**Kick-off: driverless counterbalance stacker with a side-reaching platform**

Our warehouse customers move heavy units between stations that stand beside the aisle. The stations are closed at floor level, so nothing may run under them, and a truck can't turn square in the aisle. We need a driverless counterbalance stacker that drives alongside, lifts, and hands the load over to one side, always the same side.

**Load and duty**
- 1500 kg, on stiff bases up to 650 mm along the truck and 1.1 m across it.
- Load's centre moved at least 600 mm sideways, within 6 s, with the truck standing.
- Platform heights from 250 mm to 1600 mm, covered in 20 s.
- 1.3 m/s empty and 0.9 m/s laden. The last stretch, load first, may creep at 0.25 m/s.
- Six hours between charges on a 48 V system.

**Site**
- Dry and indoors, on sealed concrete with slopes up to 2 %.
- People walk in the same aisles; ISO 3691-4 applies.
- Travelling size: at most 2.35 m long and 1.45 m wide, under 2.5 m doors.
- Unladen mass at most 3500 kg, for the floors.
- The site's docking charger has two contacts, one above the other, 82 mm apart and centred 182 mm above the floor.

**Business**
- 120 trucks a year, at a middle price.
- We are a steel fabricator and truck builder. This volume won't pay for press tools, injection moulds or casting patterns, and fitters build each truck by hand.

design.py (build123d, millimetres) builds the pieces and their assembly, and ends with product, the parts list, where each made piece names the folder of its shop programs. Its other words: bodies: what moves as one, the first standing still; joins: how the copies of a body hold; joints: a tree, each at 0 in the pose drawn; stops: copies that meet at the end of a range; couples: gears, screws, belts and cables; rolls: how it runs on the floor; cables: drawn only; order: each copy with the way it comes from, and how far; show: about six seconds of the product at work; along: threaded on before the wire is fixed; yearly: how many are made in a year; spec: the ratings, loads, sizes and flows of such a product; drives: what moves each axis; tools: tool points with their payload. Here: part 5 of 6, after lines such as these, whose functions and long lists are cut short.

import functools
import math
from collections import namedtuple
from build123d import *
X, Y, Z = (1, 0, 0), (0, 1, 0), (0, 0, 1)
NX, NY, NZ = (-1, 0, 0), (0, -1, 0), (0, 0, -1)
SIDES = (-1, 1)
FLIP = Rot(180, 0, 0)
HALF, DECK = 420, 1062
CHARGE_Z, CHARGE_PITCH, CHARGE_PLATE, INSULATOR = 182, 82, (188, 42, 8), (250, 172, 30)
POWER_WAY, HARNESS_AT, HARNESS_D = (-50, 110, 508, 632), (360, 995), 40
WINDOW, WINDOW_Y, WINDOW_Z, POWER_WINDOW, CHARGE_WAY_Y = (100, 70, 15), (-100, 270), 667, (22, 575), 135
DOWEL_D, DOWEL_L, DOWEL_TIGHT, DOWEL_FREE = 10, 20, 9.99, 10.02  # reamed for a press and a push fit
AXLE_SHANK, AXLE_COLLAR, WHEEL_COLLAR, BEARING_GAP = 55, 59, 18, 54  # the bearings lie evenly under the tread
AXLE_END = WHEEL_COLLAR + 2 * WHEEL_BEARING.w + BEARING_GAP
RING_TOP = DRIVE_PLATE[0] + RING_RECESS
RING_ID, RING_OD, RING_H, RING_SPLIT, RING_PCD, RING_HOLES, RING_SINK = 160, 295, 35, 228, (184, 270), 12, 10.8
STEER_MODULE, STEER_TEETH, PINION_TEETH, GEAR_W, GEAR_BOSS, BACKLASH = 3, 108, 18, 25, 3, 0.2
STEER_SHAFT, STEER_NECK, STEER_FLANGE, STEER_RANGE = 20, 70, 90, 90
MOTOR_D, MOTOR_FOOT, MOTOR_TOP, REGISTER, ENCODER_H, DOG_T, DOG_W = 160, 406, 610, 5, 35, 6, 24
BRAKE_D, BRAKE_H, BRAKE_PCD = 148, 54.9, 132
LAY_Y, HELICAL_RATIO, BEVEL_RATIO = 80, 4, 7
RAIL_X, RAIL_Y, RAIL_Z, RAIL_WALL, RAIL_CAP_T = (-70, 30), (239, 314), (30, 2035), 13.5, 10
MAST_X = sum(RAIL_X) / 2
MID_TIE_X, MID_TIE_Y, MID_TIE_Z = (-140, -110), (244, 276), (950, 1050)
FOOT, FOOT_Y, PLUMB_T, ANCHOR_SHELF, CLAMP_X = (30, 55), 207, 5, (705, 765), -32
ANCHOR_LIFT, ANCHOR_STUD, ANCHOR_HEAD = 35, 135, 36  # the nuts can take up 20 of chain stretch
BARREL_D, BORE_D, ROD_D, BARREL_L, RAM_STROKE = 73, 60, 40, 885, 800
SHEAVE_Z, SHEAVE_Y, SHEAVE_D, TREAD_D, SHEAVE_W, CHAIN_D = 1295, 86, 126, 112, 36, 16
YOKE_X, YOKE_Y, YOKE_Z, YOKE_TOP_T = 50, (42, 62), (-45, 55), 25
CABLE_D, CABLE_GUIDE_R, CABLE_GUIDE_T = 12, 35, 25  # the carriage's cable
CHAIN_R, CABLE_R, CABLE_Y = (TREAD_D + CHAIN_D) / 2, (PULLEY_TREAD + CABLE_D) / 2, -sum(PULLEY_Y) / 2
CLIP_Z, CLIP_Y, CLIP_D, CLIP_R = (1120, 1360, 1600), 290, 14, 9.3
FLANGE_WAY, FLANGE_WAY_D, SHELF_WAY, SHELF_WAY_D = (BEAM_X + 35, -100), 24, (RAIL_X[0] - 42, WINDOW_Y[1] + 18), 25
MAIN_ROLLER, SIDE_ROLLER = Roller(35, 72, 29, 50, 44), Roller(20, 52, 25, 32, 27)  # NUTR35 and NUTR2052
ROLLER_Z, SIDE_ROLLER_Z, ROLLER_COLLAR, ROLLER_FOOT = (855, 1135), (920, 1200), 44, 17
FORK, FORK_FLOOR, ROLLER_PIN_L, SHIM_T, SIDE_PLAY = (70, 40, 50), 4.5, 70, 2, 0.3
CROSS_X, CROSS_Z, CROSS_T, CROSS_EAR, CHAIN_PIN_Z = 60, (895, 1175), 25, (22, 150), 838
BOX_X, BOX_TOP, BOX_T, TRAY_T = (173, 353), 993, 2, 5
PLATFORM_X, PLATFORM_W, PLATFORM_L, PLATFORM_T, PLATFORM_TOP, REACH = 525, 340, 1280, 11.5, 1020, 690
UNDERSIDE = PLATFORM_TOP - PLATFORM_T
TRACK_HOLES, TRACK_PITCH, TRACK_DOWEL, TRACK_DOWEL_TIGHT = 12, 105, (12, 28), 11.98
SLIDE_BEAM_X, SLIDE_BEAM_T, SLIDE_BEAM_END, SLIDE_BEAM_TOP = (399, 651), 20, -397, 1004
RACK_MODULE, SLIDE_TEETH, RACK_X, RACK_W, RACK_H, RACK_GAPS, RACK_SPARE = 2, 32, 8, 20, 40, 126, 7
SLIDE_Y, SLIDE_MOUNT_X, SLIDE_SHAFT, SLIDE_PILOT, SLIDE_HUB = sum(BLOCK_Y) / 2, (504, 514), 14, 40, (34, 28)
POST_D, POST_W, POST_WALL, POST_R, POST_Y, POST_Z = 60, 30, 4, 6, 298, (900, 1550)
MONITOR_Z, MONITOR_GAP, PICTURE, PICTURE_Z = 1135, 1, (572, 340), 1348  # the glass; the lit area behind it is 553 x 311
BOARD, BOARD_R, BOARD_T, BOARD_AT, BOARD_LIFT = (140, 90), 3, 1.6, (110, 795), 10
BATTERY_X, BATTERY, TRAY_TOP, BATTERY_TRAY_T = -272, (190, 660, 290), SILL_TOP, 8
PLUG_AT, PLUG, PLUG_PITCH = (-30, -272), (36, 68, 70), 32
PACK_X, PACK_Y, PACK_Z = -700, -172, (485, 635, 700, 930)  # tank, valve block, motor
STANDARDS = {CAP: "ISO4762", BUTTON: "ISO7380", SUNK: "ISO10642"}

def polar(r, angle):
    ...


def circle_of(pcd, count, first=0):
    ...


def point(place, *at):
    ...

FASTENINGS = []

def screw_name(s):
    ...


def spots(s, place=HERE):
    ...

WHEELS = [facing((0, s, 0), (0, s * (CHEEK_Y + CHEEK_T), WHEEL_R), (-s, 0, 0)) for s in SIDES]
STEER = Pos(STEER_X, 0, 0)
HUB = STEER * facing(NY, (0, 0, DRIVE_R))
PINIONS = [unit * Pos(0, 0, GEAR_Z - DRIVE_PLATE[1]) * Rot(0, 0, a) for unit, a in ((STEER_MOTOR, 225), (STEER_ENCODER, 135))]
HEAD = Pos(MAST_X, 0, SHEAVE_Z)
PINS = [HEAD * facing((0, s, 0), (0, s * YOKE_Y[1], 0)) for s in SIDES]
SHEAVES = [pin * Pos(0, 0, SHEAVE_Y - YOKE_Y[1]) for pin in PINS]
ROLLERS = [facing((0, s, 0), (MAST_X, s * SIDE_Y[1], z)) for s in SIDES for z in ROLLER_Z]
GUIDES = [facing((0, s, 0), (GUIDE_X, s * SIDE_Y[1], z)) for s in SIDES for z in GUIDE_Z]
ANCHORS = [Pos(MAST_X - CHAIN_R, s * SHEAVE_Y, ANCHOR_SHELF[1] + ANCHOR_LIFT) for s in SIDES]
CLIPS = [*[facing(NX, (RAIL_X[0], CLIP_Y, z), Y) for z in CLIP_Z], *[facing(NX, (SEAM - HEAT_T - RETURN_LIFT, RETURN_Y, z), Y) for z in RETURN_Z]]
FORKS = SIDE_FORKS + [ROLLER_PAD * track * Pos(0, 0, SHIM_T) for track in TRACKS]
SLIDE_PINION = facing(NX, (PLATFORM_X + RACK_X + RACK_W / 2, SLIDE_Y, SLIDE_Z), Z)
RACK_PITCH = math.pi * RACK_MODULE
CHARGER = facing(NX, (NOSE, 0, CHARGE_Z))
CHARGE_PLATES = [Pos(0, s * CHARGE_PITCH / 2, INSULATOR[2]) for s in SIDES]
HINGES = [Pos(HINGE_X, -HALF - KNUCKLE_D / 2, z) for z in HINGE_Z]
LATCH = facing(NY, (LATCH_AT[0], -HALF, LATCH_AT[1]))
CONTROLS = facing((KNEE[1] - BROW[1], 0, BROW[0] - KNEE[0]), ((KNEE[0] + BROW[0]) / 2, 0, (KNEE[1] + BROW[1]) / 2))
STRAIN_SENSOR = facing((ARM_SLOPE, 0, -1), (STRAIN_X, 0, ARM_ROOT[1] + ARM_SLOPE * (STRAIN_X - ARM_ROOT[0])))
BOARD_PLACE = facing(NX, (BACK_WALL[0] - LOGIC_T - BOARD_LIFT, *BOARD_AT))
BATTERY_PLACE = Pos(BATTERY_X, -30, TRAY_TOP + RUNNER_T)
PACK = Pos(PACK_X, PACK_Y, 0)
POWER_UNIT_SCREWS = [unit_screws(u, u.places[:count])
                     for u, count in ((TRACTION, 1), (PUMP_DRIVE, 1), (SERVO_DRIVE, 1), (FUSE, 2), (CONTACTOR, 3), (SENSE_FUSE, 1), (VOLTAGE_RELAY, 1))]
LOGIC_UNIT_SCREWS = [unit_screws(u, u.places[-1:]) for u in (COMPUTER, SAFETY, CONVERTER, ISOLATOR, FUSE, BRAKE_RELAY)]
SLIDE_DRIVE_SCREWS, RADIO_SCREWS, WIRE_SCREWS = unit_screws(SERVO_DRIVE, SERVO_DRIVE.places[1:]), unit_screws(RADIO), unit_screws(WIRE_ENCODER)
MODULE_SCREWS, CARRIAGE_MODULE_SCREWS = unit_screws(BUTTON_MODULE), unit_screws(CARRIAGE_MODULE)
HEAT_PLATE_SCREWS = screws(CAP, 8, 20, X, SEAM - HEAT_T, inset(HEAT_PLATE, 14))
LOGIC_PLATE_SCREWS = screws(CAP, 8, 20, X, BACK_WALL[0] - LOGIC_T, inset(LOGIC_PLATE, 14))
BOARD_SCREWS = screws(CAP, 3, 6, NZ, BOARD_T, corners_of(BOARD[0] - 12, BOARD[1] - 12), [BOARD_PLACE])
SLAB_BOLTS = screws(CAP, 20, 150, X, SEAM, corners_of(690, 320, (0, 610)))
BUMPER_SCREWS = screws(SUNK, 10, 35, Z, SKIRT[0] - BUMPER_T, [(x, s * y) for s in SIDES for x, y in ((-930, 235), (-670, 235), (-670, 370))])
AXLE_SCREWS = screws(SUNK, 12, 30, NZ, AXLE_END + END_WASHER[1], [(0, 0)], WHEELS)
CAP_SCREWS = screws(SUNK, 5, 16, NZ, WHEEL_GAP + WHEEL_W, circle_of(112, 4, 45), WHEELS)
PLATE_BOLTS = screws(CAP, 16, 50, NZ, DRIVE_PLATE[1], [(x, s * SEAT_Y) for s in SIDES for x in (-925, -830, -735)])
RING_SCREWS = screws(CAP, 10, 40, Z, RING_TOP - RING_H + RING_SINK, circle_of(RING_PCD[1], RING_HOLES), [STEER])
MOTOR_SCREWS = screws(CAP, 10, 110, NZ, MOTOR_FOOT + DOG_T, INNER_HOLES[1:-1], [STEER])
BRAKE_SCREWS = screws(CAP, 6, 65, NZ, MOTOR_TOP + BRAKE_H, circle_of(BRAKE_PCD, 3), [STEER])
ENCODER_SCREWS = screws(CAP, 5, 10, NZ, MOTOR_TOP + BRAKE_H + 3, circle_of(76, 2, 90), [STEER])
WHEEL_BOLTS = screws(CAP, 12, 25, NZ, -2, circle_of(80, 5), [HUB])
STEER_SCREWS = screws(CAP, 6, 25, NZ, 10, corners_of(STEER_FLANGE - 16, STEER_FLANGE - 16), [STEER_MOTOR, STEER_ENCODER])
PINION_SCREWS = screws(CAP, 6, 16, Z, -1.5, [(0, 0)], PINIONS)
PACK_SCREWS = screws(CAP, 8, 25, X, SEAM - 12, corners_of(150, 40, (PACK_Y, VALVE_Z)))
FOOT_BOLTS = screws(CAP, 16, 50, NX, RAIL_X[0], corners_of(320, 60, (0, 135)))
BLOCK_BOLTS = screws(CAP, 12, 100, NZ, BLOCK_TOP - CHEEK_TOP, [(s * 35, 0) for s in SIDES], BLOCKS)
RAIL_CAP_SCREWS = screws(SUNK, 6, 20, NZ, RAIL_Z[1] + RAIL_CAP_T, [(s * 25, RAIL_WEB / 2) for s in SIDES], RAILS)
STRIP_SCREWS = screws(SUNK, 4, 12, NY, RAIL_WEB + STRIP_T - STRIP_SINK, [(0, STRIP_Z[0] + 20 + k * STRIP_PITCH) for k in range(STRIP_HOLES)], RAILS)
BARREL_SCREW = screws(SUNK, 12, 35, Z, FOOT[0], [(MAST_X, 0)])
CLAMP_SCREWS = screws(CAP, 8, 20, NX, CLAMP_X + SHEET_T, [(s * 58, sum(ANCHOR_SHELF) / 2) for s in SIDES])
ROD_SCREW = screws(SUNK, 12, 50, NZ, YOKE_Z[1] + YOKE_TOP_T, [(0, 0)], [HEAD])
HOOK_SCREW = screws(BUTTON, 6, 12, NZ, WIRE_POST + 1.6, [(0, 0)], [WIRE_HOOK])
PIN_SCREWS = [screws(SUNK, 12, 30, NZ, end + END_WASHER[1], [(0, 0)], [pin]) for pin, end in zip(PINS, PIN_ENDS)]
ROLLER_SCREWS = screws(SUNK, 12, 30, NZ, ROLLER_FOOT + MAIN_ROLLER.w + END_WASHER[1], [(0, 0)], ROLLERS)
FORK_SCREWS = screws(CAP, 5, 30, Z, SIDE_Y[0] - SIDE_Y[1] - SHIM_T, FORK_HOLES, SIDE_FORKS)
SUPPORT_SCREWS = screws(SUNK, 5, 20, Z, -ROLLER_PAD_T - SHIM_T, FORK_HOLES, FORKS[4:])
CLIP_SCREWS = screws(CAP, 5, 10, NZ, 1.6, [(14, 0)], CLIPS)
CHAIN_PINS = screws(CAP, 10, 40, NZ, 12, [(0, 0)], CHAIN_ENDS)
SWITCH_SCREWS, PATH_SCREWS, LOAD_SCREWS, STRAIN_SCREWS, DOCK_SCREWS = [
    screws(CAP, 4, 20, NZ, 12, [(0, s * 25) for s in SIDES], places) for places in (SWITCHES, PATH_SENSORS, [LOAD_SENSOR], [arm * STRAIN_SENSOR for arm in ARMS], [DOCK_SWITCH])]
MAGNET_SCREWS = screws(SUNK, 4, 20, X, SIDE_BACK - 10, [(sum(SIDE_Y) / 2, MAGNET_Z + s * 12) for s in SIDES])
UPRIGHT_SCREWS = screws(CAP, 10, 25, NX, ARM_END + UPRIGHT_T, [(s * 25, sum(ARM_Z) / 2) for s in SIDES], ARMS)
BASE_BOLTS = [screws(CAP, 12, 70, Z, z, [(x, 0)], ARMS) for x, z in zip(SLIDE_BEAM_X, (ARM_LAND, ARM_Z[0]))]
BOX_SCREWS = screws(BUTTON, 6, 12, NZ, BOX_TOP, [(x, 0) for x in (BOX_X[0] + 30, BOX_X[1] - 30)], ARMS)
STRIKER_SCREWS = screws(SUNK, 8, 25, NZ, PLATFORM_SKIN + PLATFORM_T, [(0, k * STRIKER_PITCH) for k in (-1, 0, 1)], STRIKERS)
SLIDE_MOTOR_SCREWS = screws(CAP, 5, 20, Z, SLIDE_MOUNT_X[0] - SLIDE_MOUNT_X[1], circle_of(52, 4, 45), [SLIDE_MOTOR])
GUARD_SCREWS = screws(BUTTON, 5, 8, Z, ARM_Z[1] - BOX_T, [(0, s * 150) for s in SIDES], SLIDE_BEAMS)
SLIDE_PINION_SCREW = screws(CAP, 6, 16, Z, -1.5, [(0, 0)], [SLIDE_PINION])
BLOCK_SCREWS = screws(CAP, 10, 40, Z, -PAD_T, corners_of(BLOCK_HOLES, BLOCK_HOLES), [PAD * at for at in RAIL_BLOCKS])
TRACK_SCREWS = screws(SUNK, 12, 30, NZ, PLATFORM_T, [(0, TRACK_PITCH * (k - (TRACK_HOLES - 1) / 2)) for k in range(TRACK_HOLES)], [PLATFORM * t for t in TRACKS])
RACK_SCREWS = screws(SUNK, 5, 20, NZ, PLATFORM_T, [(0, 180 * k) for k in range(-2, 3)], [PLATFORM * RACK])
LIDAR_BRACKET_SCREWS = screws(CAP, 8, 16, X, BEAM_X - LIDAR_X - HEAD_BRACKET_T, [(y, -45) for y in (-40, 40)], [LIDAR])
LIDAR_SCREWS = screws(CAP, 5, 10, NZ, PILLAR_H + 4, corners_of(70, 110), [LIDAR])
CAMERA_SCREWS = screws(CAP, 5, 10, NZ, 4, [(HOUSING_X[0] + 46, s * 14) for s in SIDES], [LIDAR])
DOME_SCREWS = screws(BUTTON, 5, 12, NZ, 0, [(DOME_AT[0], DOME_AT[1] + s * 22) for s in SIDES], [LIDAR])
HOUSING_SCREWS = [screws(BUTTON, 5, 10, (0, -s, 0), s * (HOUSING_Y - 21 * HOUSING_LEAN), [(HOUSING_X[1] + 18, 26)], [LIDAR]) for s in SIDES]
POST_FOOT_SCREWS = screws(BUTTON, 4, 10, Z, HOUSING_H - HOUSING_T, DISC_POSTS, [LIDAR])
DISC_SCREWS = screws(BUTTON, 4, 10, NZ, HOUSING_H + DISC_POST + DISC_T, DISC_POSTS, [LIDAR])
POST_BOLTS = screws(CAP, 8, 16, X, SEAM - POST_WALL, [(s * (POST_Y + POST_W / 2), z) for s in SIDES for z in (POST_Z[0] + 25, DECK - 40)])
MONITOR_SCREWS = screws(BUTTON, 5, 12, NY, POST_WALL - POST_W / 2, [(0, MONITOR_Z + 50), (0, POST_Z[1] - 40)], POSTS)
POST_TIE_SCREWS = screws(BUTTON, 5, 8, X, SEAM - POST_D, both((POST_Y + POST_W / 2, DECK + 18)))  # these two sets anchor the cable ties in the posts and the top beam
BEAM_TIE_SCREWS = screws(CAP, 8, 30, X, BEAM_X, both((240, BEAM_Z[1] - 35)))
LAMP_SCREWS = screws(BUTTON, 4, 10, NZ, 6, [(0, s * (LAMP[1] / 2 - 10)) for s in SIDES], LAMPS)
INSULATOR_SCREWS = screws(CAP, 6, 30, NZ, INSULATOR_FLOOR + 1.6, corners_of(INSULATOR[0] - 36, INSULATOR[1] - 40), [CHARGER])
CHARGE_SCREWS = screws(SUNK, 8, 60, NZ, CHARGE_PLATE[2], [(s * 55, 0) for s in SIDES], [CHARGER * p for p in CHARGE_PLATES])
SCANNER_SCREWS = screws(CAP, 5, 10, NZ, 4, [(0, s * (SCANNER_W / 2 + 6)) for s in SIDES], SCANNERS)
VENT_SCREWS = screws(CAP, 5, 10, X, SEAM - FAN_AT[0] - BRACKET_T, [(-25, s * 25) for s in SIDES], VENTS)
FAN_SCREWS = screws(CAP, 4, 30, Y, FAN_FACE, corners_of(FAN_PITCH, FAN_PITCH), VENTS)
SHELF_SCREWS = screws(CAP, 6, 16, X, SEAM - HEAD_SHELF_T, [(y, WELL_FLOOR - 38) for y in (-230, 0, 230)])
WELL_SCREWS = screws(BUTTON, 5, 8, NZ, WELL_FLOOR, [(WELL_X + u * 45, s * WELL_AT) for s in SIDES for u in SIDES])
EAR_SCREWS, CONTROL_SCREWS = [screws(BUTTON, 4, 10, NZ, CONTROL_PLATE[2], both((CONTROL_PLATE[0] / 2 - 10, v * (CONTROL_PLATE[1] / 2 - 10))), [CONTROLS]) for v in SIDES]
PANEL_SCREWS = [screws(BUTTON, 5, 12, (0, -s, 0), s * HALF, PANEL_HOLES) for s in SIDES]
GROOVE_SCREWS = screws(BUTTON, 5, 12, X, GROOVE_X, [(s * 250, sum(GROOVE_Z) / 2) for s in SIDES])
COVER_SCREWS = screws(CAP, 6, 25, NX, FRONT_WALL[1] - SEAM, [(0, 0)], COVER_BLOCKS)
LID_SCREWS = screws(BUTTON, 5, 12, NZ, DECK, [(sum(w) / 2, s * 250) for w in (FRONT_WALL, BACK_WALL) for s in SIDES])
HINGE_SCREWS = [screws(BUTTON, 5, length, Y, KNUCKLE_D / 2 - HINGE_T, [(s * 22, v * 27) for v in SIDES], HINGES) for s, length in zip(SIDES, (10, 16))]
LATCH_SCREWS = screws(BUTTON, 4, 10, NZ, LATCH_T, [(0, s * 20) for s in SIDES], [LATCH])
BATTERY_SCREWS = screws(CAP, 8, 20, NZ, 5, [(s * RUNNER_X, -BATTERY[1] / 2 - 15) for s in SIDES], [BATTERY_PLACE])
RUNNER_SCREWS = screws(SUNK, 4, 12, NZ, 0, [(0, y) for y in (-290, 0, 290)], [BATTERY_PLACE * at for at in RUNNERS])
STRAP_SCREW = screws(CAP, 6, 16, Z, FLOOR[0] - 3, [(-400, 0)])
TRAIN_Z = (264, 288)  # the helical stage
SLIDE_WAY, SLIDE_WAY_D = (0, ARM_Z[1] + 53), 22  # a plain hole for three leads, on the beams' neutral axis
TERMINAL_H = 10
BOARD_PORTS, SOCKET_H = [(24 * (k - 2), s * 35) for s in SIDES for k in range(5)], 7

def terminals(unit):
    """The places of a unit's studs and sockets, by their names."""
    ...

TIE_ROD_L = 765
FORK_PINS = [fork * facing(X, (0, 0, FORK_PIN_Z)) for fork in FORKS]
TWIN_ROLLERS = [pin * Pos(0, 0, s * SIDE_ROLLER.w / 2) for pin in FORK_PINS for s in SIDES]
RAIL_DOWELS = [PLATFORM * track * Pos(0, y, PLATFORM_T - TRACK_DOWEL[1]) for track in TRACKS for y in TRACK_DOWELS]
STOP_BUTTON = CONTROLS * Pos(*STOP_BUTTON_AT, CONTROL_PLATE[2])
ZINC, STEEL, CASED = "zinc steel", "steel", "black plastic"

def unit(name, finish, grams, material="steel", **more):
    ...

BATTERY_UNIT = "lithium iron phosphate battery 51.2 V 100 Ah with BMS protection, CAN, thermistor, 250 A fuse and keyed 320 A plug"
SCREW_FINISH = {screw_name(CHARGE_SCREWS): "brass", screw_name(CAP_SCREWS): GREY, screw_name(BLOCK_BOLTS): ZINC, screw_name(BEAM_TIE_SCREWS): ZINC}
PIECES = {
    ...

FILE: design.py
    "Radio": unit("Wi-Fi router with Ethernet switch, 24 V 6 W", CASED, 130, "PA6"),
    "Traction controller": unit("AC motor controller 48 V 200 A with STO, precharge and 24 V brake output", CASED, 1900, "aluminium"),
    "Pump controller": unit("pump motor controller 48 V 120 A with STO and valve outputs", CASED, 1200, "aluminium"),
    "Servo driver": unit("servo driver 48 V 30 A peak, CANopen Safety, with STO, brake output and hybrid link socket", CASED, 450, "aluminium"),
    "Main fuse": unit("fuse 200 A in a covered holder", CASED, 180, "PA6"),
    "Servo fuse": unit("fuse 32 A in a covered holder", CASED, 170, "PA6"),
    "Logic fuse": unit("fuse 10 A in a covered holder", CASED, 170, "PA6"),
    "Sense fuse": unit("fuse 1 A, 80 V, in a covered holder", CASED, 40, "PA6"),
    "Voltage relay": unit("DC voltage monitoring relay 40 to 60 V, with isolated contact", CASED, 110, "PA6"),
    "Brake relay": unit("safety relay with two force-guided contacts 6 A and mirror contact, coil 24 V 1 W, with varistor", CASED, 150, "PA6"),
    "Carriage module": unit("safe input module 24 V 3 W, PL d, CANopen Safety, with sensor supply", "#d9b922 plastic", 220, "PA6"),
    "Contactor": unit("contactor 48 V 250 A with mirror contact, coil 24 V 7 W with suppressor", CASED, 640, "PA6"),
    "Computer": unit("vehicle computer 24 V 35 W, passively cooled", "aluminium", 1600, "aluminium"),
    "Safety controller": unit("safety controller 24 V 8 W", "#d9b922 plastic", 500, "PA6"),
    "Converter": unit("isolated DC-DC converter 48 V to 24 V 200 W", "aluminium", 600, "aluminium"),
    "Isolator": unit("battery isolator switch 300 A", "#c8281e plastic", 350, "PA6"),
    "Height encoder": unit("draw-wire absolute encoder 2 m, CANopen Safety", "aluminium", 550, "aluminium"),
    "Button module": unit("CANopen module 24 V with 8 inputs and 8 lamp outputs", CASED, 160, "PA6"),
    "Battery": unit(BATTERY_UNIT, "#2c4a78 paint", 52000),
    "Battery plug": unit(BATTERY_UNIT, "#8a8a8e plastic", 300, "PA6"),
    "Tie rod": {"bought": f"ROD M20x{TIE_ROD_L}"},
    "Tie rod washer": {"bought": "ISO7089 M20"},
    "Tie rod nut": {"bought": "ISO4032 M20"},
    "Dowel": {"bought": f"ISO2338 {DOWEL_D}x{DOWEL_L}"},
    "Roller pin": unit(f"hardened dowel pin {SIDE_ROLLER.bore} m6 x {ROLLER_PIN_L}, steel, ISO 8734", STEEL, 170),
    "Rail dowel": unit(f"hardened dowel pin {TRACK_DOWEL[0]} m6 x {TRACK_DOWEL[1]}, steel, ISO 8734", "blackened steel", 24),
    "Wire washer": {"bought": "ISO7089 M6"},
    "Monitor washer": {"bought": "ISO7089 M5"},
    "Anchor nut": {"bought": "ISO4032 M16"},
    "Guide roller nut": {"bought": "ISO4032 M20x1.5"},
    "Hinge nut": {"bought": "ISO7040 M5"},
    "Clevis nut": {"bought": "ISO7040 M10"},
    "Terminal nut": {"bought": "ISO4032 M8", "finish": "brass"},
    "Control panel nut": {"bought": "ISO4032 M4"},
    "Insert": {"bought": "INSERT M6x12"},

    **{screw_name(s): {"bought": f"{STANDARDS[s.kind]} M{s.d}x{s.length}", "finish": SCREW_FINISH.get(screw_name(s), "blackened steel")} for s in FASTENINGS},
}


# ---------------------------------------------------------------- bodies, joins and joints
def one(*pieces):
    return [piece if piece[-1].isdigit() and "-" in piece else piece + "-1" for piece in pieces]


def each(piece, last, first=1):
    return [f"{piece}-{k}" for k in range(first, last + 1)]


def heads(s, *at):
    """The copies of a set of screws, at all of its places or at those given."""
    count = len(s.seats)
    return [f"{screw_name(s)}-{s.first + k * count + i}" for k in at or range(len(s.places)) for i in range(count)]


BODIES = {
    "frame": one("Floor"),
    "steering": one("Slewing inner ring", "Steering gear", "Steering dog", "Drive gearbox", "Traction motor", "Traction brake", "Traction encoder")
    + heads(MOTOR_SCREWS) + heads(BRAKE_SCREWS) + heads(ENCODER_SCREWS),
    "steering pinion": one("Steering shaft", "Steering key", "Steering pinion", "Pinion washer") + heads(PINION_SCREWS, 0),
    "encoder pinion": one("Encoder shaft", "Steering key-2", "Steering pinion-2", "Pinion washer-2") + heads(PINION_SCREWS, 1),
    "drive wheel": one("Gearbox output", "Drive wheel") + heads(WHEEL_BOLTS),
    "layshaft": one("Gearbox layshaft"),
    "rotor": one("Gearbox pinion", "Traction rotor", "Brake key", "Brake hub", "Brake circlip"),
    **{f"load wheel {k}": [f"Wheel hub-{k}", f"Hub cap-{k}", f"Load tyre-{k}", *each("Wheel bearing outer ring", 2 * k, 2 * k - 1), *heads(CAP_SCREWS, k - 1)] for k in (1, 2)},
    "head": one("Piston rod", "Yoke top", "Long sheave pin", "Short sheave pin", "Pulley sleeve", "Cable keeper") + each("Yoke cheek", 2) + each("Yoke web", 2)
    + each("Bearing inner ring", 2) + each("End washer", 4, 3) + [n for s in (ROD_SCREW, *PIN_SCREWS) for n in heads(s)],
    **{f"sheave {k}": [f"Chain sheave-{k}", f"Circlip-{k}", f"Bearing outer ring-{k}"] for k in (1, 2)},
    "pulley": one("Cable pulley"),
    "carriage": one("Carriage plate", "Carriage web", "Backrest bar", "Cable guide", "Wire standoff", "Wire washer", "Switch magnet", "Upright plate", "Upright shelf", "Drive box",
                    "Drive tray", "Servo driver-2", "Inner slide beam", "Outer slide beam", "Block pad", "Roller pad", "Slide motor mount", "Buffer block", "Slide motor",
                    "Home switch", "Slide guard", "Scanner bracket", "Safety scanner-4", "Scanner window-4", "Load sensor", "Carriage module")
    + [n for piece in ("Carriage side", "Cross bar", "Chain lug", "Chain clevis", "Clevis nut", "Fork arm", "Arm rib", "Shelf rib", "Buffer", "Slide end plate",
                       "Tray grommet", "Path sensor", "Strain sensor") for n in each(piece, 2)]
    + [n for piece in ("Roller stub", "Roller inner ring", "Guide roller stud", "Guide roller nut", "Box standoff", "Rail block") for n in each(piece, 4)]
    + [n for piece in ("Roller fork", "Fork shim", "Roller pin") for n in each(piece, 6)] + each("Side roller ring", 12) + each("End washer", 8, 5) + each("Cable gland", 3, 2)
    + [n for s in (ROLLER_SCREWS, FORK_SCREWS, SUPPORT_SCREWS, HOOK_SCREW, CHAIN_PINS, MAGNET_SCREWS, UPRIGHT_SCREWS, *BASE_BOLTS, BOX_SCREWS, SLIDE_MOTOR_SCREWS, BLOCK_SCREWS,
                   SLIDE_DRIVE_SCREWS, GUARD_SCREWS, PATH_SCREWS, LOAD_SCREWS, STRAIN_SCREWS, CARRIAGE_MODULE_SCREWS) for n in heads(s)]
    + heads(SWITCH_SCREWS, 2) + heads(SCANNER_SCREWS, 3),
    **{f"side roller {k}": [f"Side roller-{k}"] for k in range(1, 13)},
    **{f"main roller {k}": [f"Main roller-{k}"] for k in range(1, 5)},
    **{f"guide roller {k}": [f"Guide roller-{k}"] for k in range(1, 5)},
    "platform": one("Platform", "Rack") + each("Striker", 2) + each("Profile rail", 2) + each("Rail dowel", len(RAIL_DOWELS))
    + heads(TRACK_SCREWS) + heads(RACK_SCREWS) + heads(STRIKER_SCREWS),
    "slide pinion": one("Slide shaft", "Slide key", "Slide pinion", "Pinion washer-3") + heads(SLIDE_PINION_SCREW),
    "door": one("Door", "Latch plate", "Latch housing") + each("Door hinge leaf", 2) + each("Hinge nut", 4) + heads(HINGE_SCREWS[1]) + heads(LATCH_SCREWS),
    "latch": one("Latch cam", "Latch wing"),
    "stop button": one("Stop button head"),
}


def joined(how, piece, *others):
    return [[*one(piece, other), how] for other in others]


def welded(piece, *others):  # MAG fillet welds
    return joined("weld", piece, *others)


JOINS = [
    *welded("Floor", "Front bulkhead", "Back bulkhead", "Battery tray", *each("Sill", 2)),
    *welded("Front bulkhead", "Door wall", "Side wall", "Skirt", *each("Sill", 2), *each("Nose floor", 2), *each("Drive seat", 2), *each("Panel tab", 6, 3)),
    *welded("Back bulkhead", "Side wall", "Axle beam", "Latch keeper", *each("Sill", 2), *each("Cheek", 2)),
    *welded("Door wall", "Sill-1"), *welded("Side wall", "Sill-2"),
    *welded("Skirt", *each("Nose floor", 2), *each("Drive seat", 2), *each("Cover tab", 2), *each("Panel tab", 2)),
    *welded("Nose floor-1", "Drive seat-1"), *welded("Nose floor-2", "Drive seat-2"),
    *[j for k in (1, 2) for j in welded(f"Cheek-{k}", "Axle beam", f"Stub axle-{k}", f"Mudguard-{k}")],
    *welded("Battery tray", *each("Battery hook", 2)), *welded("Drive plate", *each("Steering stop", 2)),
    *[j for k, rail in ((1, "Mast rail"), (2, "Switch rail")) for j in welded(rail, "Foot tie", "Anchor shelf", "Mid tie", "Portal plate", f"Trunnion-{k}", f"Mast gusset-{k}")],
    *welded("Foot tie", "Foot plate"), *welded("Top beam", *each("Mast gusset", 2)), *welded("Portal plate", *each("Mast gusset", 2)),
    *[j for flange in ("Top flange", "Lower flange") for j in welded(flange, "Top beam", "Portal plate", *each("Mast gusset", 2))],
    *welded("Yoke top", "Cable keeper", *each("Yoke cheek", 2), *each("Yoke web", 2)),
    *welded("Yoke cheek-1", "Long sheave pin", *each("Yoke web", 2)), *welded("Yoke cheek-2", "Short sheave pin", *each("Yoke web", 2)),
    *welded("Carriage plate", *[n for piece in ("Cross bar", "Carriage side", "Chain lug", "Fork arm", "Arm rib") for n in each(piece, 2)]),
    *welded("Carriage web", *each("Cross bar", 2), *each("Carriage side", 2)),
    *[j for k in (1, 2) for j in welded(f"Carriage side-{k}", f"Fork arm-{k}", *each("Cross bar", 2), *each("Roller stub", 2 * k, 2 * k - 1))],
    *welded("Cross bar-1", "Cable guide", *each("Chain lug", 2)), *welded("Backrest bar", *each("Carriage side", 2)),
    *welded("Fork arm-1", "Arm rib-1"), *welded("Fork arm-2", "Arm rib-2"),
    *welded("Upright plate", "Upright shelf", "Scanner bracket", *each("Shelf rib", 2)), *welded("Upright shelf", *each("Shelf rib", 2)),
    *[j for beam in ("Inner slide beam", "Outer slide beam") for j in welded(beam, "Roller pad", "Block pad", *each("Slide end plate", 2))],
    *welded("Outer slide beam", "Buffer block"), *welded("Slide motor mount", "Block pad"),
    *[j for k in (1, 2) for j in welded(f"Header face-{k}", "Header arch", "Near display post", "Far display post")],  # TIG
    *joined("glue", "Safety edge", "Bumper"), *joined("glue", "Nose cover", *each("Cover block", 2)),
    *joined("snap", "Blanking plug", "Lidar housing"), *joined("snap", "Flange grommet-1", "Top flange"), *joined("snap", "Flange grommet-2", "Lower flange"),
    *joined("snap", "Shelf grommet", "Anchor shelf"), *joined("snap", "Post grommet-1", "Near display post"), *joined("snap", "Post grommet-2", "Far display post"),
    *[j for k in (1, 2) for j in joined("snap", f"Grommet-{k}", "Back bulkhead") + joined("snap", f"Tray grommet-{k}", "Drive tray")],
    *[j for n in ("Grommet-3", *each("Harness grommet", 3)) for j in joined("snap", n, "Front bulkhead")], *joined("snap", "Harness grommet-4", "Back bulkhead"),
    *joined("snap", "Brake circlip", "Traction rotor"),
    *[j for k in (1, 2) for j in joined("glue", f"Load tyre-{k}", f"Wheel hub-{k}")],  # the tread is cast onto the primed hub
    *[j for k in (1, 2) for j in joined("press", f"Wheel hub-{k}", *each("Wheel bearing outer ring", 2 * k, 2 * k - 1))],
    *[j for k in (1, 2) for j in joined("press", f"Chain sheave-{k}", f"Bearing outer ring-{k}") + joined("snap", f"Circlip-{k}", f"Chain sheave-{k}")],
    *[j for k in (1, 2) for j in joined("press", f"Drive seat-{k}", f"Dowel-{k}") + joined("press", f"Cheek-{k}", f"Dowel-{k + 2}")],
    *joined("press", "Platform", *each("Rail dowel", len(RAIL_DOWELS))), *[j for k in range(1, 7) for j in joined("press", f"Roller fork-{k}", f"Roller pin-{k}")],
    *[j for k in (1, 2) for j in joined("press", f"Cover block-{k}", f"Insert-{k}")],  # the inserts are melted in hot
]


def hinge(name, on, moves, place, **more):
    return {"name": name, "type": "hinge", "on": on, "moves": moves, "at": list(point(place)), "axis": list(place.z_axis.direction), **more}


def slide(name, on, moves, at, axis, low, high, **more):
    return {"name": name, "type": "slide", "on": on, "moves": moves, "at": list(at), "axis": list(axis), "range": [low, high], **more}


JOINTS = [
    hinge("steer", "frame", "steering", STEER * Pos(0, 0, RING_TOP - RING_H / 2), range=[-STEER_RANGE, STEER_RANGE]),
    hinge("steering pinion", "frame", "steering pinion", PINIONS[0]),
    hinge("encoder pinion", "frame", "encoder pinion", PINIONS[1]),
    hinge("drive", "steering", "drive wheel", HUB * FLIP),
    hinge("layshaft", "steering", "layshaft", STEER * Pos(0, LAY_Y, TRAIN_Z[0])),
    hinge("rotor", "steering", "rotor", STEER * Pos(0, 0, MOTOR_FOOT)),
    *[hinge(f"load wheel {k}", "frame", f"load wheel {k}", at * Pos(0, 0, (WHEEL_COLLAR + AXLE_END) / 2)) for k, at in enumerate(WHEELS, 1)],
    slide("ram", "frame", "head", point(HEAD), Z, -RAM_STROKE / 2, RAM_STROKE / 2),
    *[hinge(f"sheave {k}", "head", f"sheave {k}", at) for k, at in enumerate(SHEAVES, 1)],
    hinge("pulley", "head", "pulley", PINS[0] * Pos(0, 0, -CABLE_Y - YOKE_Y[1])),
    slide("lift", "frame", "carriage", (MAST_X, 0, sum(ROLLER_Z) / 2), Z, -RAM_STROKE, RAM_STROKE),
    *[hinge(f"main roller {k}", "carriage", f"main roller {k}", at * Pos(0, 0, ROLLER_FOOT + MAIN_ROLLER.w / 2)) for k, at in enumerate(ROLLERS, 1)],
    *[hinge(f"side roller {k}", "carriage", f"side roller {k}", at) for k, at in enumerate(TWIN_ROLLERS, 1)],
    *[hinge(f"guide roller {k}", "carriage", f"guide roller {k}", at * Pos(0, 0, 13)) for k, at in enumerate(GUIDES, 1)],
    slide("reach", "carriage", "platform", (PLATFORM_X, SLIDE_Y, UNDERSIDE), Y, 0, REACH),
    hinge("slide pinion", "carriage", "slide pinion", SLIDE_PINION),
    hinge("door", "frame", "door", HINGES[0] * FLIP, range=[0, 100], after={"latch": 90}, holds_by="hand"),
    hinge("latch", "door", "latch", LATCH, range=[0, 90], holds_by=one("Latch cam", "Latch housing")),
    slide("stop", "frame", "stop button", point(STOP_BUTTON), -STOP_BUTTON.z_axis.direction, 0, 5, holds_by=one("Stop button head", "Stop button")),
]

STEER_RATIO = STEER_TEETH / PINION_TEETH
COUPLES = [
    {"follows": "steering pinion", "drive": "steer", "ratio": -STEER_RATIO, "between": one("Steering pinion-1", "Steering gear")},
    {"follows": "encoder pinion", "drive": "steer", "ratio": -STEER_RATIO, "between": one("Steering pinion-2", "Steering gear")},
    {"follows": "layshaft", "drive": "drive", "ratio": BEVEL_RATIO, "between": one("Gearbox layshaft", "Gearbox output"), "unit": True},
    {"follows": "rotor", "drive": "layshaft", "ratio": -HELICAL_RATIO, "between": one("Gearbox pinion", "Gearbox layshaft"), "unit": True},
    {"follows": "lift", "drive": "ram", "ratio": 2, "cable": True},  # by two leaf chains
    {"follows": "slide pinion", "drive": "reach", "ratio": 360 / (RACK_PITCH * SLIDE_TEETH), "between": one("Slide pinion", "Rack")},
]


# ---------------------------------------------------------------- order of assembly
def put(way, travel, *copies):
    return {"put": [c if c[0] == "@" else one(c)[0] for c in copies], "from": list(way), "travel": travel}


def along(place, travel, *copies):
    return put(place.z_axis.direction, travel, *copies)


def from_sides(travel, *pieces):
    return [put((0, s, 0), travel, f"{piece}-{k}") for piece in pieces for k, s in enumerate(SIDES, 1)]


def drive_in(s, *at, clear=10):
    ways = {}
    for k in at or range(len(s.places)):
        ways.setdefault(tuple(round(v, 6) for v in spots(s, s.places[k])[0].z_axis.direction), []).extend(heads(s, k))
    return [put(way, s.length + clear, *copies) for way, copies in ways.items()]


def group(name, base, *steps):
    return {"group": name, "steps": [{"put": [c if c[0] == "@" else one(c)[0] for c in base]}, *steps]}


def bearing(k, piece="Wheel bearing"):
    return f"{piece} inner ring-{k}", f"{piece} outer ring-{k}"


def load_wheel(k):
    at = WHEELS[k - 1]
    return [group(f"wheel {k}", [f"Wheel hub-{k}"], along(at, 130, f"Load tyre-{k}"), along(at * FLIP, 60, *bearing(2 * k - 1)), along(at, 100, f"Bearing spacer-{k}"),
                  along(at, 60, *bearing(2 * k))),
            along(at, 130, f"@wheel {k}"), along(at, 40, f"End washer-{k}"), *drive_in(AXLE_SCREWS, k - 1), along(at, 40, f"Hub cap-{k}"), *drive_in(CAP_SCREWS, k - 1)]


def sheave(k):
    at = PINS[k - 1]
    return [group(f"sheave {k}", [f"Chain sheave-{k}"], along(at, 40, *bearing(k, "Bearing")), along(at, 20, f"Circlip-{k}")), along(at, 90, f"@sheave {k}")]


def rollers(k):
    main, guide = ROLLERS[k - 1], GUIDES[k - 1]
    return [along(main, 130, f"Roller inner ring-{k}", f"Main roller-{k}"), along(main, 100, f"End washer-{k + 4}"),
            along(guide, 160, f"Guide roller stud-{k}", f"Guide roller-{k}"), along(guide * FLIP, 30, f"Guide roller nut-{k}"), *forked(k, 130)]


def forked(k, travel):
    at = FORKS[k - 1]
    return [group(f"fork {k}", [f"Roller fork-{k}"], *[along(at, 60, f"Side roller ring-{n}", f"Side roller-{n}") for n in (2 * k - 1, 2 * k)],
                  along(FORK_PINS[k - 1], 80, f"Roller pin-{k}")),
            along(at, travel, f"Fork shim-{k}"), along(at, travel, f"@fork {k}")]


def lowered(lift, *copies):
    """Brought into the mast from the nose's side, and let down."""
    return {"put": list(copies), "path": [[0, 0, lift], [-250, 0, 0]]}


CHASSIS = [
    {"put": one("Floor")}, *from_sides(40, "Sill"), put(NX, 40, "Front bulkhead"), put(Z, 200, "Back bulkhead"), put(Z, 1000, "Battery tray"), put(Z, 900, *each("Battery hook", 2)),
    put(X, 80, "Axle beam"), put(X, 250, *each("Cheek", 2)), *from_sides(120, "Stub axle", "Mudguard"),
    put(NY, 40, "Latch keeper"), put(NY, 20, "Door wall"), put(Y, 20, "Side wall"),
    put(NX, 40, *each("Nose floor", 2)), put(NX, 400, *each("Drive seat", 2)), put(NX, 400, "Skirt"), put(Z, 60, *each("Cover tab", 2)),
    *[put((0, s, 0), 20, *each("Panel tab", 6)[k::2]) for k, s in enumerate(SIDES)], put(Z, 30, *each("Dowel", 4)),
    {"put": each("Battery runner", 2), "path": [[0, -15, 0], [0, 0, 900]]}, *drive_in(RUNNER_SCREWS),
    put(X, 40, *each("Grommet", 2), "Harness grommet-4"), *load_wheel(1), *load_wheel(2),
    group("bumper", ["Bumper"], put(NX, 480, "Safety edge")), put(NZ, 30, "@bumper"), *drive_in(BUMPER_SCREWS),
    put(NZ, 40, "Earthing strap"), *drive_in(STRAP_SCREW),
    group("charger", ["Charging insulator"], put(NX, 20, *each("Charging plate", 2)), *drive_in(CHARGE_SCREWS),
          put(X, 60, *each("Terminal sleeve", 4)), put(X, 30, *each("Terminal washer", 4)), put(X, 30, *each("Terminal nut", 4)), put(X, 30, *each("Terminal nut", 8, 5)),
          put(X, 40, "Dock switch"), *drive_in(DOCK_SCREWS)),
    put(NX, 150, "@charger"), put(NX, 150, *each("Insulator washer", 4)), *drive_in(INSULATOR_SCREWS),
]

DRIVE_UNIT = [
    group("steering motor", ["Steering motor", "Steering shaft"], put(PINIONS[0].x_axis.direction, 60, "Steering key-1")),
    group("steering encoder", ["Steering encoder", "Encoder shaft"], put(PINIONS[1].x_axis.direction, 60, "Steering key-2")),
    group("drive unit", ["Drive plate"], put(Z, 20, *each("Steering stop", 2)),
          put(NZ, 40, "Slewing outer ring", "Slewing inner ring"), *drive_in(RING_SCREWS), put(NZ, 40, "Steering gear"),
          put(NZ, 40, "Drive gearbox", "Gearbox pinion", "Gearbox layshaft", "Gearbox output"),
          put(Z, 130, "Traction motor", "Traction rotor"), put(Z, 300, "Steering dog"), *drive_in(MOTOR_SCREWS), put(X, 200, "Brake key"),
          put(NY, 200, "Drive wheel"), *drive_in(WHEEL_BOLTS),
          put(Z, 400, "@steering motor"), put(Z, 400, "@steering encoder"), *drive_in(STEER_SCREWS),
          put(NZ, 320, *each("Steering pinion", 2)), put(NZ, 320, *each("Pinion washer", 2)), *drive_in(PINION_SCREWS)),
    put(Z, 700, *each("Seat shim", 6)), put(Z, 1100, "@drive unit"), *drive_in(PLATE_BOLTS),
    put(Z, 1000, "Front counterweight"), put(Z, 1000, "Rear counterweight"), *drive_in(SLAB_BOLTS), put(NX, 40, "Grommet-3", *each("Harness grommet", 3)),
    put(Z, 1000, *each("Bottom counterweight", 2)), *[put(Z, 900, *each("Lower counterweight", k + 1, k)) for k in (1, 3, 5)],
    group("logic", ["Logic plate"], put(NX, 20, "Computer", "Safety controller", "Converter", "Isolator", "Logic fuse", "Brake relay"),
          *[t for s in LOGIC_UNIT_SCREWS for t in drive_in(s)], put(NX, 90, *each("Board standoff", 4)), put(NX, 90, "Distribution board"), *drive_in(BOARD_SCREWS)),
    put(Z, 360, "@logic"), {"put": heads(LOGIC_PLATE_SCREWS), "path": [[-100, 0, 0], [0, 0, 400]]},
    group("power", ["Heat plate"], put(NX, 20, "Traction controller", "Pump controller", "Servo driver-1", "Main fuse", "Servo fuse", *each("Contactor", 3)),
          put(NX, 90, "Sense fuse", "Voltage relay"), *[t for s in POWER_UNIT_SCREWS for t in drive_in(s)], put(NX, 100, *each("Clip standoff", 2))),
    put(Z, 460, "@power"), *drive_in(HEAT_PLATE_SCREWS), put(NX, 520, "Power pack"), *drive_in(PACK_SCREWS),
    put(NX, 50, *each("Cable clip", 5, 4)), *drive_in(CLIP_SCREWS, 3, 4),
    put(Z, 460, "Traction brake", "Brake hub"), *drive_in(BRAKE_SCREWS), put(Z, 440, "Brake circlip"), put(Z, 420, "Traction encoder"), *drive_in(ENCODER_SCREWS),
    *[{"put": each("Upper counterweight", k + 1, k), "path": [[0, 0, 5], [-400, 0, 0]]} for k in (1, 3, 5)],
    put(Z, 1020, *each("Tie rod", 4)), put(Z, 380, *each("Tie rod washer", 4)), put(Z, 380, *each("Tie rod nut", 4)), put(Z, 380, *each("Tie rod nut", 8, 5)),
]

MAST = [
    group("carriage", ["Carriage plate"], put(NX, 20, *each("Cross bar", 2)), put(NX, 20, *each("Chain lug", 2)), put(NZ, 80, "Cable guide"), put(NX, 80, "Carriage web"),
          *from_sides(150, "Carriage side"), put(Z, 60, "Backrest bar"), put(NZ, 260, *each("Fork arm", 2)), put(NZ, 60, *each("Arm rib", 2)),
          along(STRAIN_SENSOR, 40, *each("Strain sensor", 2)), *drive_in(STRAIN_SCREWS),
          *[along(at, 130, f"Roller stub-{k}") for k, at in enumerate(ROLLERS, 1)], *[t for k in range(1, 5) for t in rollers(k)],
          *drive_in(ROLLER_SCREWS), *drive_in(FORK_SCREWS), put(NX, 20, "Switch magnet"), *drive_in(MAGNET_SCREWS),
          {"put": ["Cable gland-2"], "path": [[-15, 0, 0], [0, 0, -80]]}, put(Y, 30, "Wire standoff"), put(Y, 20, "Wire washer"), *drive_in(HOOK_SCREW),
          put(Z, 750, *each("Chain clevis", 2)), *drive_in(CHAIN_PINS), put(Y, 30, "Clevis nut-1"), put(NY, 30, "Clevis nut-2")),
    group("head", ["Yoke top"], put(NZ, 20, *each("Yoke cheek", 2)), put(NZ, 110, *each("Yoke web", 2)), put(NY, 30, "Long sheave pin"), put(Y, 30, "Short sheave pin"),
          put(Z, 20, "Cable keeper"),
          *sheave(1), *sheave(2), put(NY, 60, "Pulley sleeve"), put(NY, 40, "Cable pulley"), put(NY, 20, "End washer-3"), put(Y, 20, "End washer-4"),
          *drive_in(PIN_SCREWS[0]), *drive_in(PIN_SCREWS[1])),
    *[group(f"anchor {k}", [f"Chain anchor-{k}"], put(NZ, 130, f"Anchor nut-{k}")) for k in (1, 2)],
    group("cylinder", ["Lift cylinder", "Piston rod"], {"put": one("Pressure sensor"), "path": [[0, 0, 15], [0, 40, 0]]}),
    group("mast", ["Foot tie"], put(X, 20, "Foot plate"), put(X, 120, "Mast rail", "Switch rail"), put(NX, 80, "Anchor shelf", "Mid tie", "Portal plate"), put(NX, 90, *each("Mast gusset", 2)),
          put(NX, 120, "Lower flange"), put(NX, 20, "Top beam"), put(Z, 20, "Top flange"), *from_sides(20, "Trunnion"),
          put(Y, 90, "Wear strip-1"), put(NY, 90, "Wear strip-2"), *drive_in(STRIP_SCREWS),
          put(Z, 30, "Flange grommet-1"), {"put": ["Flange grommet-2"], "path": [[0, 0, -30], [-150, 0, 0]]}, lowered(70, "Shelf grommet-1", "Cable gland-1"),
          put(X, 120, "@cylinder"), *drive_in(BARREL_SCREW), put(X, 80, "Cylinder clamp"), *drive_in(CLAMP_SCREWS),
          lowered(105, "@anchor 1", "@anchor 2"), put(NZ, 60, *each("Anchor nut", 4, 3)), put(NZ, 60, *each("Anchor nut", 6, 5)),
          put(Z, 1250, "@carriage"), lowered(120, "@head"), *drive_in(ROD_SCREW), put(Z, 20, *each("Rail cap", 2)), *drive_in(RAIL_CAP_SCREWS),
          put(NX, 110, *each("Limit switch", 2)), *drive_in(SWITCH_SCREWS, 0, 1), put(NX, 110, *each("Cable clip", 3)), *drive_in(CLIP_SCREWS, 0, 1, 2),
          *from_sides(50, "Trunnion block"), {"put": each("Grease nipple", 2), "path": [[0, 0, 20], [-150, 0, 0]]}),
    {"put": ["@mast"], "path": [[0, 0, 15], [250, 0, 0]]}, *[{"put": heads(BLOCK_BOLTS, k), "path": [[0, 0, 105], [0, s * 150, 0]]} for k, s in enumerate(SIDES)],
    {"put": one("Mast shim"), "path": [[0, 0, 180], [0, 560, 0]]}, *drive_in(FOOT_BOLTS),
    put(X, 950, "Height encoder"), *drive_in(WIRE_SCREWS), put(X, 950, "Safety scanner-3", "Scanner window-3"), *drive_in(SCANNER_SCREWS, 2),
]

ATTACHMENT = [
    group("tray", ["Drive tray"], put(Z, 20, *each("Tray grommet", 2)), put(Z, 20, "Servo driver-2", "Carriage module"), *drive_in(SLIDE_DRIVE_SCREWS), *drive_in(CARRIAGE_MODULE_SCREWS)),
    {"put": ["@tray"], "path": [[0, 0, 10], [750, 0, 0]]}, put(Z, 1200, *each("Box standoff", 4)),
    group("platform", ["Platform"], put(NZ, 20, *each("Striker", 2)), *drive_in(STRIKER_SCREWS),
          put(NZ, 30, *each("Profile rail", 2)), *drive_in(TRACK_SCREWS), put(Z, 40, *each("Rail dowel", len(RAIL_DOWELS))),
          put(NZ, 50, "Rack"), *drive_in(RACK_SCREWS), put(Y, 390, *each("Rail block", 2)), put(Y, 170, *each("Rail block", 4, 3))),
    group("slide motor", ["Slide motor", "Slide shaft"], put(Z, 40, "Slide key")),
    group("slide", ["Inner slide beam"], put(X, 20, "Roller pad", "Block pad"), put(Z, 100, "Slide motor mount"), put(X, 20, "Outer slide beam"), put(X, 20, "Buffer block"),
          *from_sides(30, "Slide end plate"), *from_sides(20, "Buffer"), *forked(5, 110), *forked(6, 110), *drive_in(SUPPORT_SCREWS),
          put(X, 50, "Home switch", "Path sensor-2"), *drive_in(SWITCH_SCREWS, 2), put(NX, 30, "Path sensor-1"), *drive_in(PATH_SCREWS),
          put(NX, 160, "@slide motor"), *drive_in(SLIDE_MOTOR_SCREWS), put(X, 40, "Slide pinion"), put(X, 20, "Pinion washer-3"), *drive_in(SLIDE_PINION_SCREW),
          put(Z, 80, "@platform"), *drive_in(BLOCK_SCREWS), put(NZ, 20, "Slide guard"), *drive_in(GUARD_SCREWS)),
    put(Z, 1200, "@slide"), *[t for s in BASE_BOLTS for t in drive_in(s)], put(Z, 1200, "Drive box"), *drive_in(BOX_SCREWS),
    put(X, 750, "Load sensor"), *drive_in(LOAD_SCREWS),
    group("upright", ["Upright plate"], put(NX, 20, "Upright shelf"), put(NZ, 50, *each("Shelf rib", 2)), put(X, 20, "Scanner bracket"), put(NX, 220, "Cable gland-3"),
          put(X, 110, "Safety scanner-4", "Scanner window-4"), *drive_in(SCANNER_SCREWS, 3)),
    put(X, 220, "@upright"), *drive_in(UPRIGHT_SCREWS),
]

SENSORS = [
    group("lidar housing", ["Lidar housing"], put(Z, 20, *each("Guard post", 3)), *drive_in(POST_FOOT_SCREWS), put(Z, 20, "Guard disc"), *drive_in(DISC_SCREWS),
          put(NY, 20, "Blanking plug")),
    group("lidar head", ["Lidar bracket"], put(NZ, 70, "Dome camera"), *drive_in(DOME_SCREWS), put(Z, 50, "Camera", "Radio"), *drive_in(CAMERA_SCREWS), *drive_in(RADIO_SCREWS),
          put(Z, 190, *each("Lidar standoff", 4)), put(Z, 90, "Lidar", "Lidar window"), *drive_in(LIDAR_SCREWS)),
    put(NX, 60, "@lidar head"), *drive_in(LIDAR_BRACKET_SCREWS), *drive_in(BEAM_TIE_SCREWS),
    put(Z, 250, "@lidar housing"), *[t for s in HOUSING_SCREWS for t in drive_in(s)],
    *[put(NX, 150, f"Safety scanner-{k}", f"Scanner window-{k}") for k in (1, 2)], *drive_in(SCANNER_SCREWS, 0, 1),
    put(NX, 500, *each("Vent bracket", 2)), *drive_in(VENT_SCREWS), put(NX, 500, "Fan", "Horn"), *drive_in(FAN_SCREWS),
    group("display", ["Header arch"], put(NX, 20, "Header face-1"), put(X, 20, "Header face-2"), put(NZ, 20, "Near display post", "Far display post"),
          put(Y, 20, "Post grommet-1"), put(NY, 20, "Post grommet-2"),
          put(NX, 80, "Monitor", "Monitor glass"), put(X, 50, *each("Monitor washer", 4)), *drive_in(MONITOR_SCREWS, clear=POST_W),
          *from_sides(20, "Amber lamp"), *drive_in(LAMP_SCREWS), *drive_in(POST_TIE_SCREWS)),
    put(Z, 200, "@display"), *drive_in(POST_BOLTS, clear=POST_D),
]

COVERS = [
    group("head shelf", ["Head shelf"], put(NZ, 70, "Button module"), *drive_in(MODULE_SCREWS)), put(NX, 520, "@head shelf"), *drive_in(SHELF_SCREWS),
    group("top cover", ["Top cover"], along(CONTROLS, 20, "Control panel"), *drive_in(CONTROL_SCREWS), along(CONTROLS * FLIP, 20, *each("Control panel nut", 2)),
          along(CONTROLS, 70, "Stop button", "Stop button head"), along(CONTROLS * FLIP, 60, "Stop button nut"),
          along(CONTROLS, 50, *each("Push button", 8)), along(CONTROLS * FLIP, 40, *each("Push button nut", 8))),
    {"put": ["@top cover"], "path": [[0, 0, 20], [-400, 0, 0]]}, *drive_in(WELL_SCREWS), *drive_in(EAR_SCREWS),
    *[group(f"cover block {k}", [f"Cover block-{k}"], put(X, 20, f"Insert-{k}")) for k in (1, 2)],
    group("nose cover", ["Nose cover"], put(X, 60, "@cover block 1"), put(X, 60, "@cover block 2")),
    put(NX, 520, "@nose cover"), *drive_in(GROOVE_SCREWS), *drive_in(COVER_SCREWS), *from_sides(100, "Side panel"), *[t for s in PANEL_SCREWS for t in drive_in(s)],
    put(NY, 850, "Battery", "Battery plug"), *drive_in(BATTERY_SCREWS),
    group("door", ["Door"], *[put(NY, 20, f"Fixed hinge leaf-{k}", f"Door hinge leaf-{k}") for k in (1, 2)], *drive_in(HINGE_SCREWS[1]), put(Y, 20, *each("Hinge nut", 4))),
    put(NY, 100, "@door"), *drive_in(HINGE_SCREWS[0]),
    {"put": one("Latch housing", "Latch cam"), "path": [[0, 20, 0], [0, 0, 550]]}, put(NY, 20, "Latch plate"), *drive_in(LATCH_SCREWS), put(NY, 30, "Latch wing"),
    put(Z, 100, "Deck lid"), *drive_in(LID_SCREWS),
]


# ---------------------------------------------------------------- cables
def cable(d, finish, *way, bend=4):
    """A cable along straight runs, with bends of so many diameters. A name on the way is the body that carries what follows; a dict changes some of x, y, z."""
    body, corners = "frame", []
    for item in way:
        if isinstance(item, str):
            body = item
        else:
            last = corners[-1][1] if corners else None
            corners.append((body, Vector(*[item.get(a, v) for a, v in zip("xyz", last)]) if isinstance(item, dict) else Vector(*item)))
    runs = [b[1] - a[1] for a, b in zip(corners, corners[1:])]
    leads = [0, *[bend * d * math.tan(math.radians(a.get_angle(b)) / 2) for a, b in zip(runs, runs[1:])], 0]
    room = [min(1, 0.98 * run.length / max(a + b, 1)) for run, a, b in zip(runs, leads, leads[1:])]
    through = []
    for k, (body, at) in enumerate(corners):
        lead = leads[k] * min(room[max(k - 1, 0):k + 1])
        ends = [(runs[k - 1], -lead)] * (k > 0) + [(runs[k % len(runs)], lead)] * (k == 0 or lead > 0.1)
        through += [[body, [round(v, 1) for v in at + run.normalized() * by], [round(v, 3) for v in run.normalized()]] for run, by in ends]
    return {"d": d, "finish": finish, "through": through}


def over(d, finish, y, r, start, *end):
    """Up from start, over a wheel of the head, and down to the carriage."""
    up = cable(d, finish, *start, dict(z=SHEAVE_Z))["through"][:-1]
    wrap = [["head", [MAST_X + u, y, SHEAVE_Z + v], [v / r, 0, -u / r]] for u, v in [polar(r, a) for a in range(180, -1, -45)]]
    return {"d": d, "finish": finish, "through": up + wrap + cable(d, finish, "carriage", (MAST_X + r, y, SHEAVE_Z), *end, bend=3.3)["through"][1:]}


def loop(d, finish, start, rise, *end):
    """Straight up from the steered unit, and in a free bow to the start of a fixed run."""
    return {"d": d, "finish": finish, "through": cable(d, finish, "steering", start, dict(z=start[2] + rise))["through"] + cable(d, finish, *end)["through"]}


def leave(place, lead, *at):
    """From a point of a place, straight out along its z."""
    return [point(place, *at), point(place * Pos(*at), 0, 0, lead)]


def out(unit, name, lead=50, copy=0):
    return leave(unit.places[copy], lead, *terminals(unit)[name], unit.depth + TERMINAL_H)


def into(unit, name, lead=50, copy=0):
    return out(unit, name, lead, copy)[::-1]


def sensor_lead(place, end, lead=20):
    """From one end of a switch or sensor, straight out along it."""
    return [point(place, 0, end * 40, 6), point(place, 0, end * (40 + lead), 6)]


def board(k, lead):
    return leave(BOARD_PLACE, lead - SOCKET_H, *BOARD_PORTS[k], BOARD_T + SOCKET_H)


def harness(side, lane, end, front=-700):
    """Through one of thirteen lanes of a harness hole, past the counterweights' crowns, and down to a socket in the battery bay."""
    y, z = [a + b for a, b in zip((side * HARNESS_AT[0], HARNESS_AT[1]), (circle_of(28, 10) + circle_of(10, 3))[lane])]
    return [(front, y, z), dict(x=end[0][0]), dict(y=end[0][1], z=DECK - 40), *end]


def past_pump(x):
    """Up between two phases' fixed ends, and round the pump's motor."""
    return [(x, 6, 830), dict(z=905), dict(y=-60), dict(x=x - 20, y=-130), dict(y=-260)]


def down_post(side, x):
    """Down inside a display post, past its bolts, and up again to the harness hole."""
    y = side * (POST_Y + POST_W - POST_WALL - 4)
    return [(x, y, MONITOR_Z + 80), dict(z=POST_Z[0] - 40), dict(x=x - 45, y=side * 345), dict(z=HARNESS_AT[1] - 60)]


def by_window(k, across, end):
    """In at a window of the back bulkhead, and up to a socket."""
    return [(sum(MID_TIE_X) / 2, WINDOW_Y[k] + across, WINDOW_Z - 15), dict(x=end[0][0]), dict(y=end[0][1], z=740), *end]


def from_mast(dx, dy, end):
    """Down through the anchor shelf and in at the far window."""
    return [(SHELF_WAY[0] + dx, SHELF_WAY[1] + dy, ANCHOR_SHELF[1] + 60), dict(z=WINDOW_Z + 2 * dy), dict(x=end[0][0]), dict(y=end[0][1], z=740), *end]


def from_foot(k, across, end):
    """Up behind the mast to a window."""
    return [(sum(MID_TIE_X) / 2, WINDOW_Y[k] + across, WINDOW_Z - 200), *by_window(k, across, end)]


def clipped(dx, dy, top):
    """Down the far rail through its clips."""
    return [(RAIL_X[0] - CLIP_R + dx, CLIP_Y + dy, top), dict(z=MID_TIE_Z[0] - 10)]


def through_slide(dy, dz, end, x=SLIDE_BEAM_X[1] + 45):
    """Through both slide beams into the drive box, and down to a socket."""
    return [(x, SLIDE_WAY[0] + dy, SLIDE_WAY[1] + dz), dict(x=BOX_X[1] - 20), *end]


RED, SHEATH, ORANGE, SIGNAL = "#b02018 plastic", "black rubber", "#d86a18 plastic", "#77777c plastic"
MAIN_D, PUMP_D, PHASE_D, SERVO_D = 14, 12, 11, 7  # 50, 35, 25 and 6 mm2
POWER_Z = (POWER_WAY[2] + POWER_WAY[3]) / 2
PLUS, PILOT, MINUS = [point(BATTERY_PLACE, PLUG_AT[0], PLUG_AT[1] + s * PLUG_PITCH / 2, BATTERY[2] + PLUG[2]) for s in (-1, 0, 1)]
CHARGE_MINUS, CHARGE_PLUS = [point(CHARGER * at, -55, 0, CHARGE_PLATE[2] - CHARGE_SCREWS.length) for at in CHARGE_PLATES]
PUMP_POSTS = [point(PACK, -30, s * 18, PACK_Z[3] + 20) for s in SIDES]
BRAKE_TOP = MOTOR_TOP + BRAKE_H
REAR_X, RETURN_X, BOX_RUN = BATTERY_X - 60, point(CLIPS[-1], 0, 0, CLIP_R)[0], BOX_TOP - BOX_T - CABLE_D / 2 - 1

# Rails
#   51.2 V power: battery plug, isolator, 200 A fuse, contactors 1 and 2 in series (250 A each), on 50 mm2. All drives at rated power together draw 155 A:
#     traction controller 57 A (150 peak; 200 A to the motor, on three 25 mm2), pump controller 80 A (120 peak, on 35 mm2) and, through the 32 A fuse,
#     the servo drivers 9 A each (30 peak). Return to the plug by the traction controller's B-, clipped to the heat plate outside the steering's sweep.
#     The 10 A fuse also feeds the traction controller's key input, which precharges the rail before the contactors close.
#   Charging, 100 A on 35 mm2: plates, contactor 3, 200 A fuse. The voltage relay lies across the plates behind the 1 A fuse, and only its isolated contact goes on.
#     Contactor 3 closes when the truck stands, the dock switch sees the charger's coded magnet and that contact is shut.
#     It opens as soon as the magnet is gone or the wheel turns, whatever the voltage; the relay then proves the plates dead before the truck may leave.
#   24 V electronics, 8 A: isolator, 10 A fuse, converter, distribution board; fused outputs to computer, safety controller, monitor, mast head.
#   The frame carries no current; the rubber strap leads its static charge to the floor.
# Loads and inputs
#   traction motor and encoder: traction controller, by cables that stand in a loop over the steering axis
#   travel brake: the traction controller's output, with both leads through the brake relay, which the safety controller holds in
#   pump motor, lowering and holding valves: pump controller
#   steering motor and angle encoder: servo driver 1; slide motor, brake, encoder and home switch: servo driver 2
#     the two drivers' link sockets are joined by one hybrid cable over the pulley: plus and return of 4 mm2, 24 V, CAN and STO
#   fourth scanner, path sensors, load sensor, the arms' strain sensors: carriage module; it and the slide's reach come to the safety controller by CANopen Safety
#   stop button, safety edge, three scanners, both mast switches, pressure sensor, height encoder, voltage relay, dock switch,
#   and the second outputs of the traction and steering encoders, for speed, direction and the scanners' fields: safety controller
#     each contactor and the brake relay has an output of its own there, and reports by its mirror contact
#     a stop is a supervised ramp; at its end, or at once if it is missed, contactors 1 and 2 and the brake relay open and every drive's STO is broken
#     the bumper's scanners see ahead and along both sides; the third sees under the carriage down to 115 of lift; below that the fourth, beyond the upright plate,
#     shuts the ring round the carriage with the bumper's two, and the third is muted. The path sensors look along the platform's way out
#     the pressure gives the load's weight and the strain sensors its side moment; when the pressure falls below the empty carriage's, lowering stops
#   button module with a lead to each lit button, battery's BMS, CAN to the drives, monitor, mast head (lidar and cameras on the router): computer
#   amber lamps, horn, fan: switched on the distribution board by the computer
# The first four lines are two BL534 leaf chains, the hose that runs in one length from pack to cylinder (EN 857 2SC DN10, 330 bar, least radius 90,
# G3/8 swivel ends), and the draw wire, drawn as cables
CABLES = [
    *[over(CHAIN_D, "blackened steel", s * SHEAVE_Y, CHAIN_R, [point(anchor, 0, 0, ANCHOR_HEAD)], dict(z=CHAIN_PIN_Z + 24)) for s, anchor in zip(SIDES, ANCHORS)],
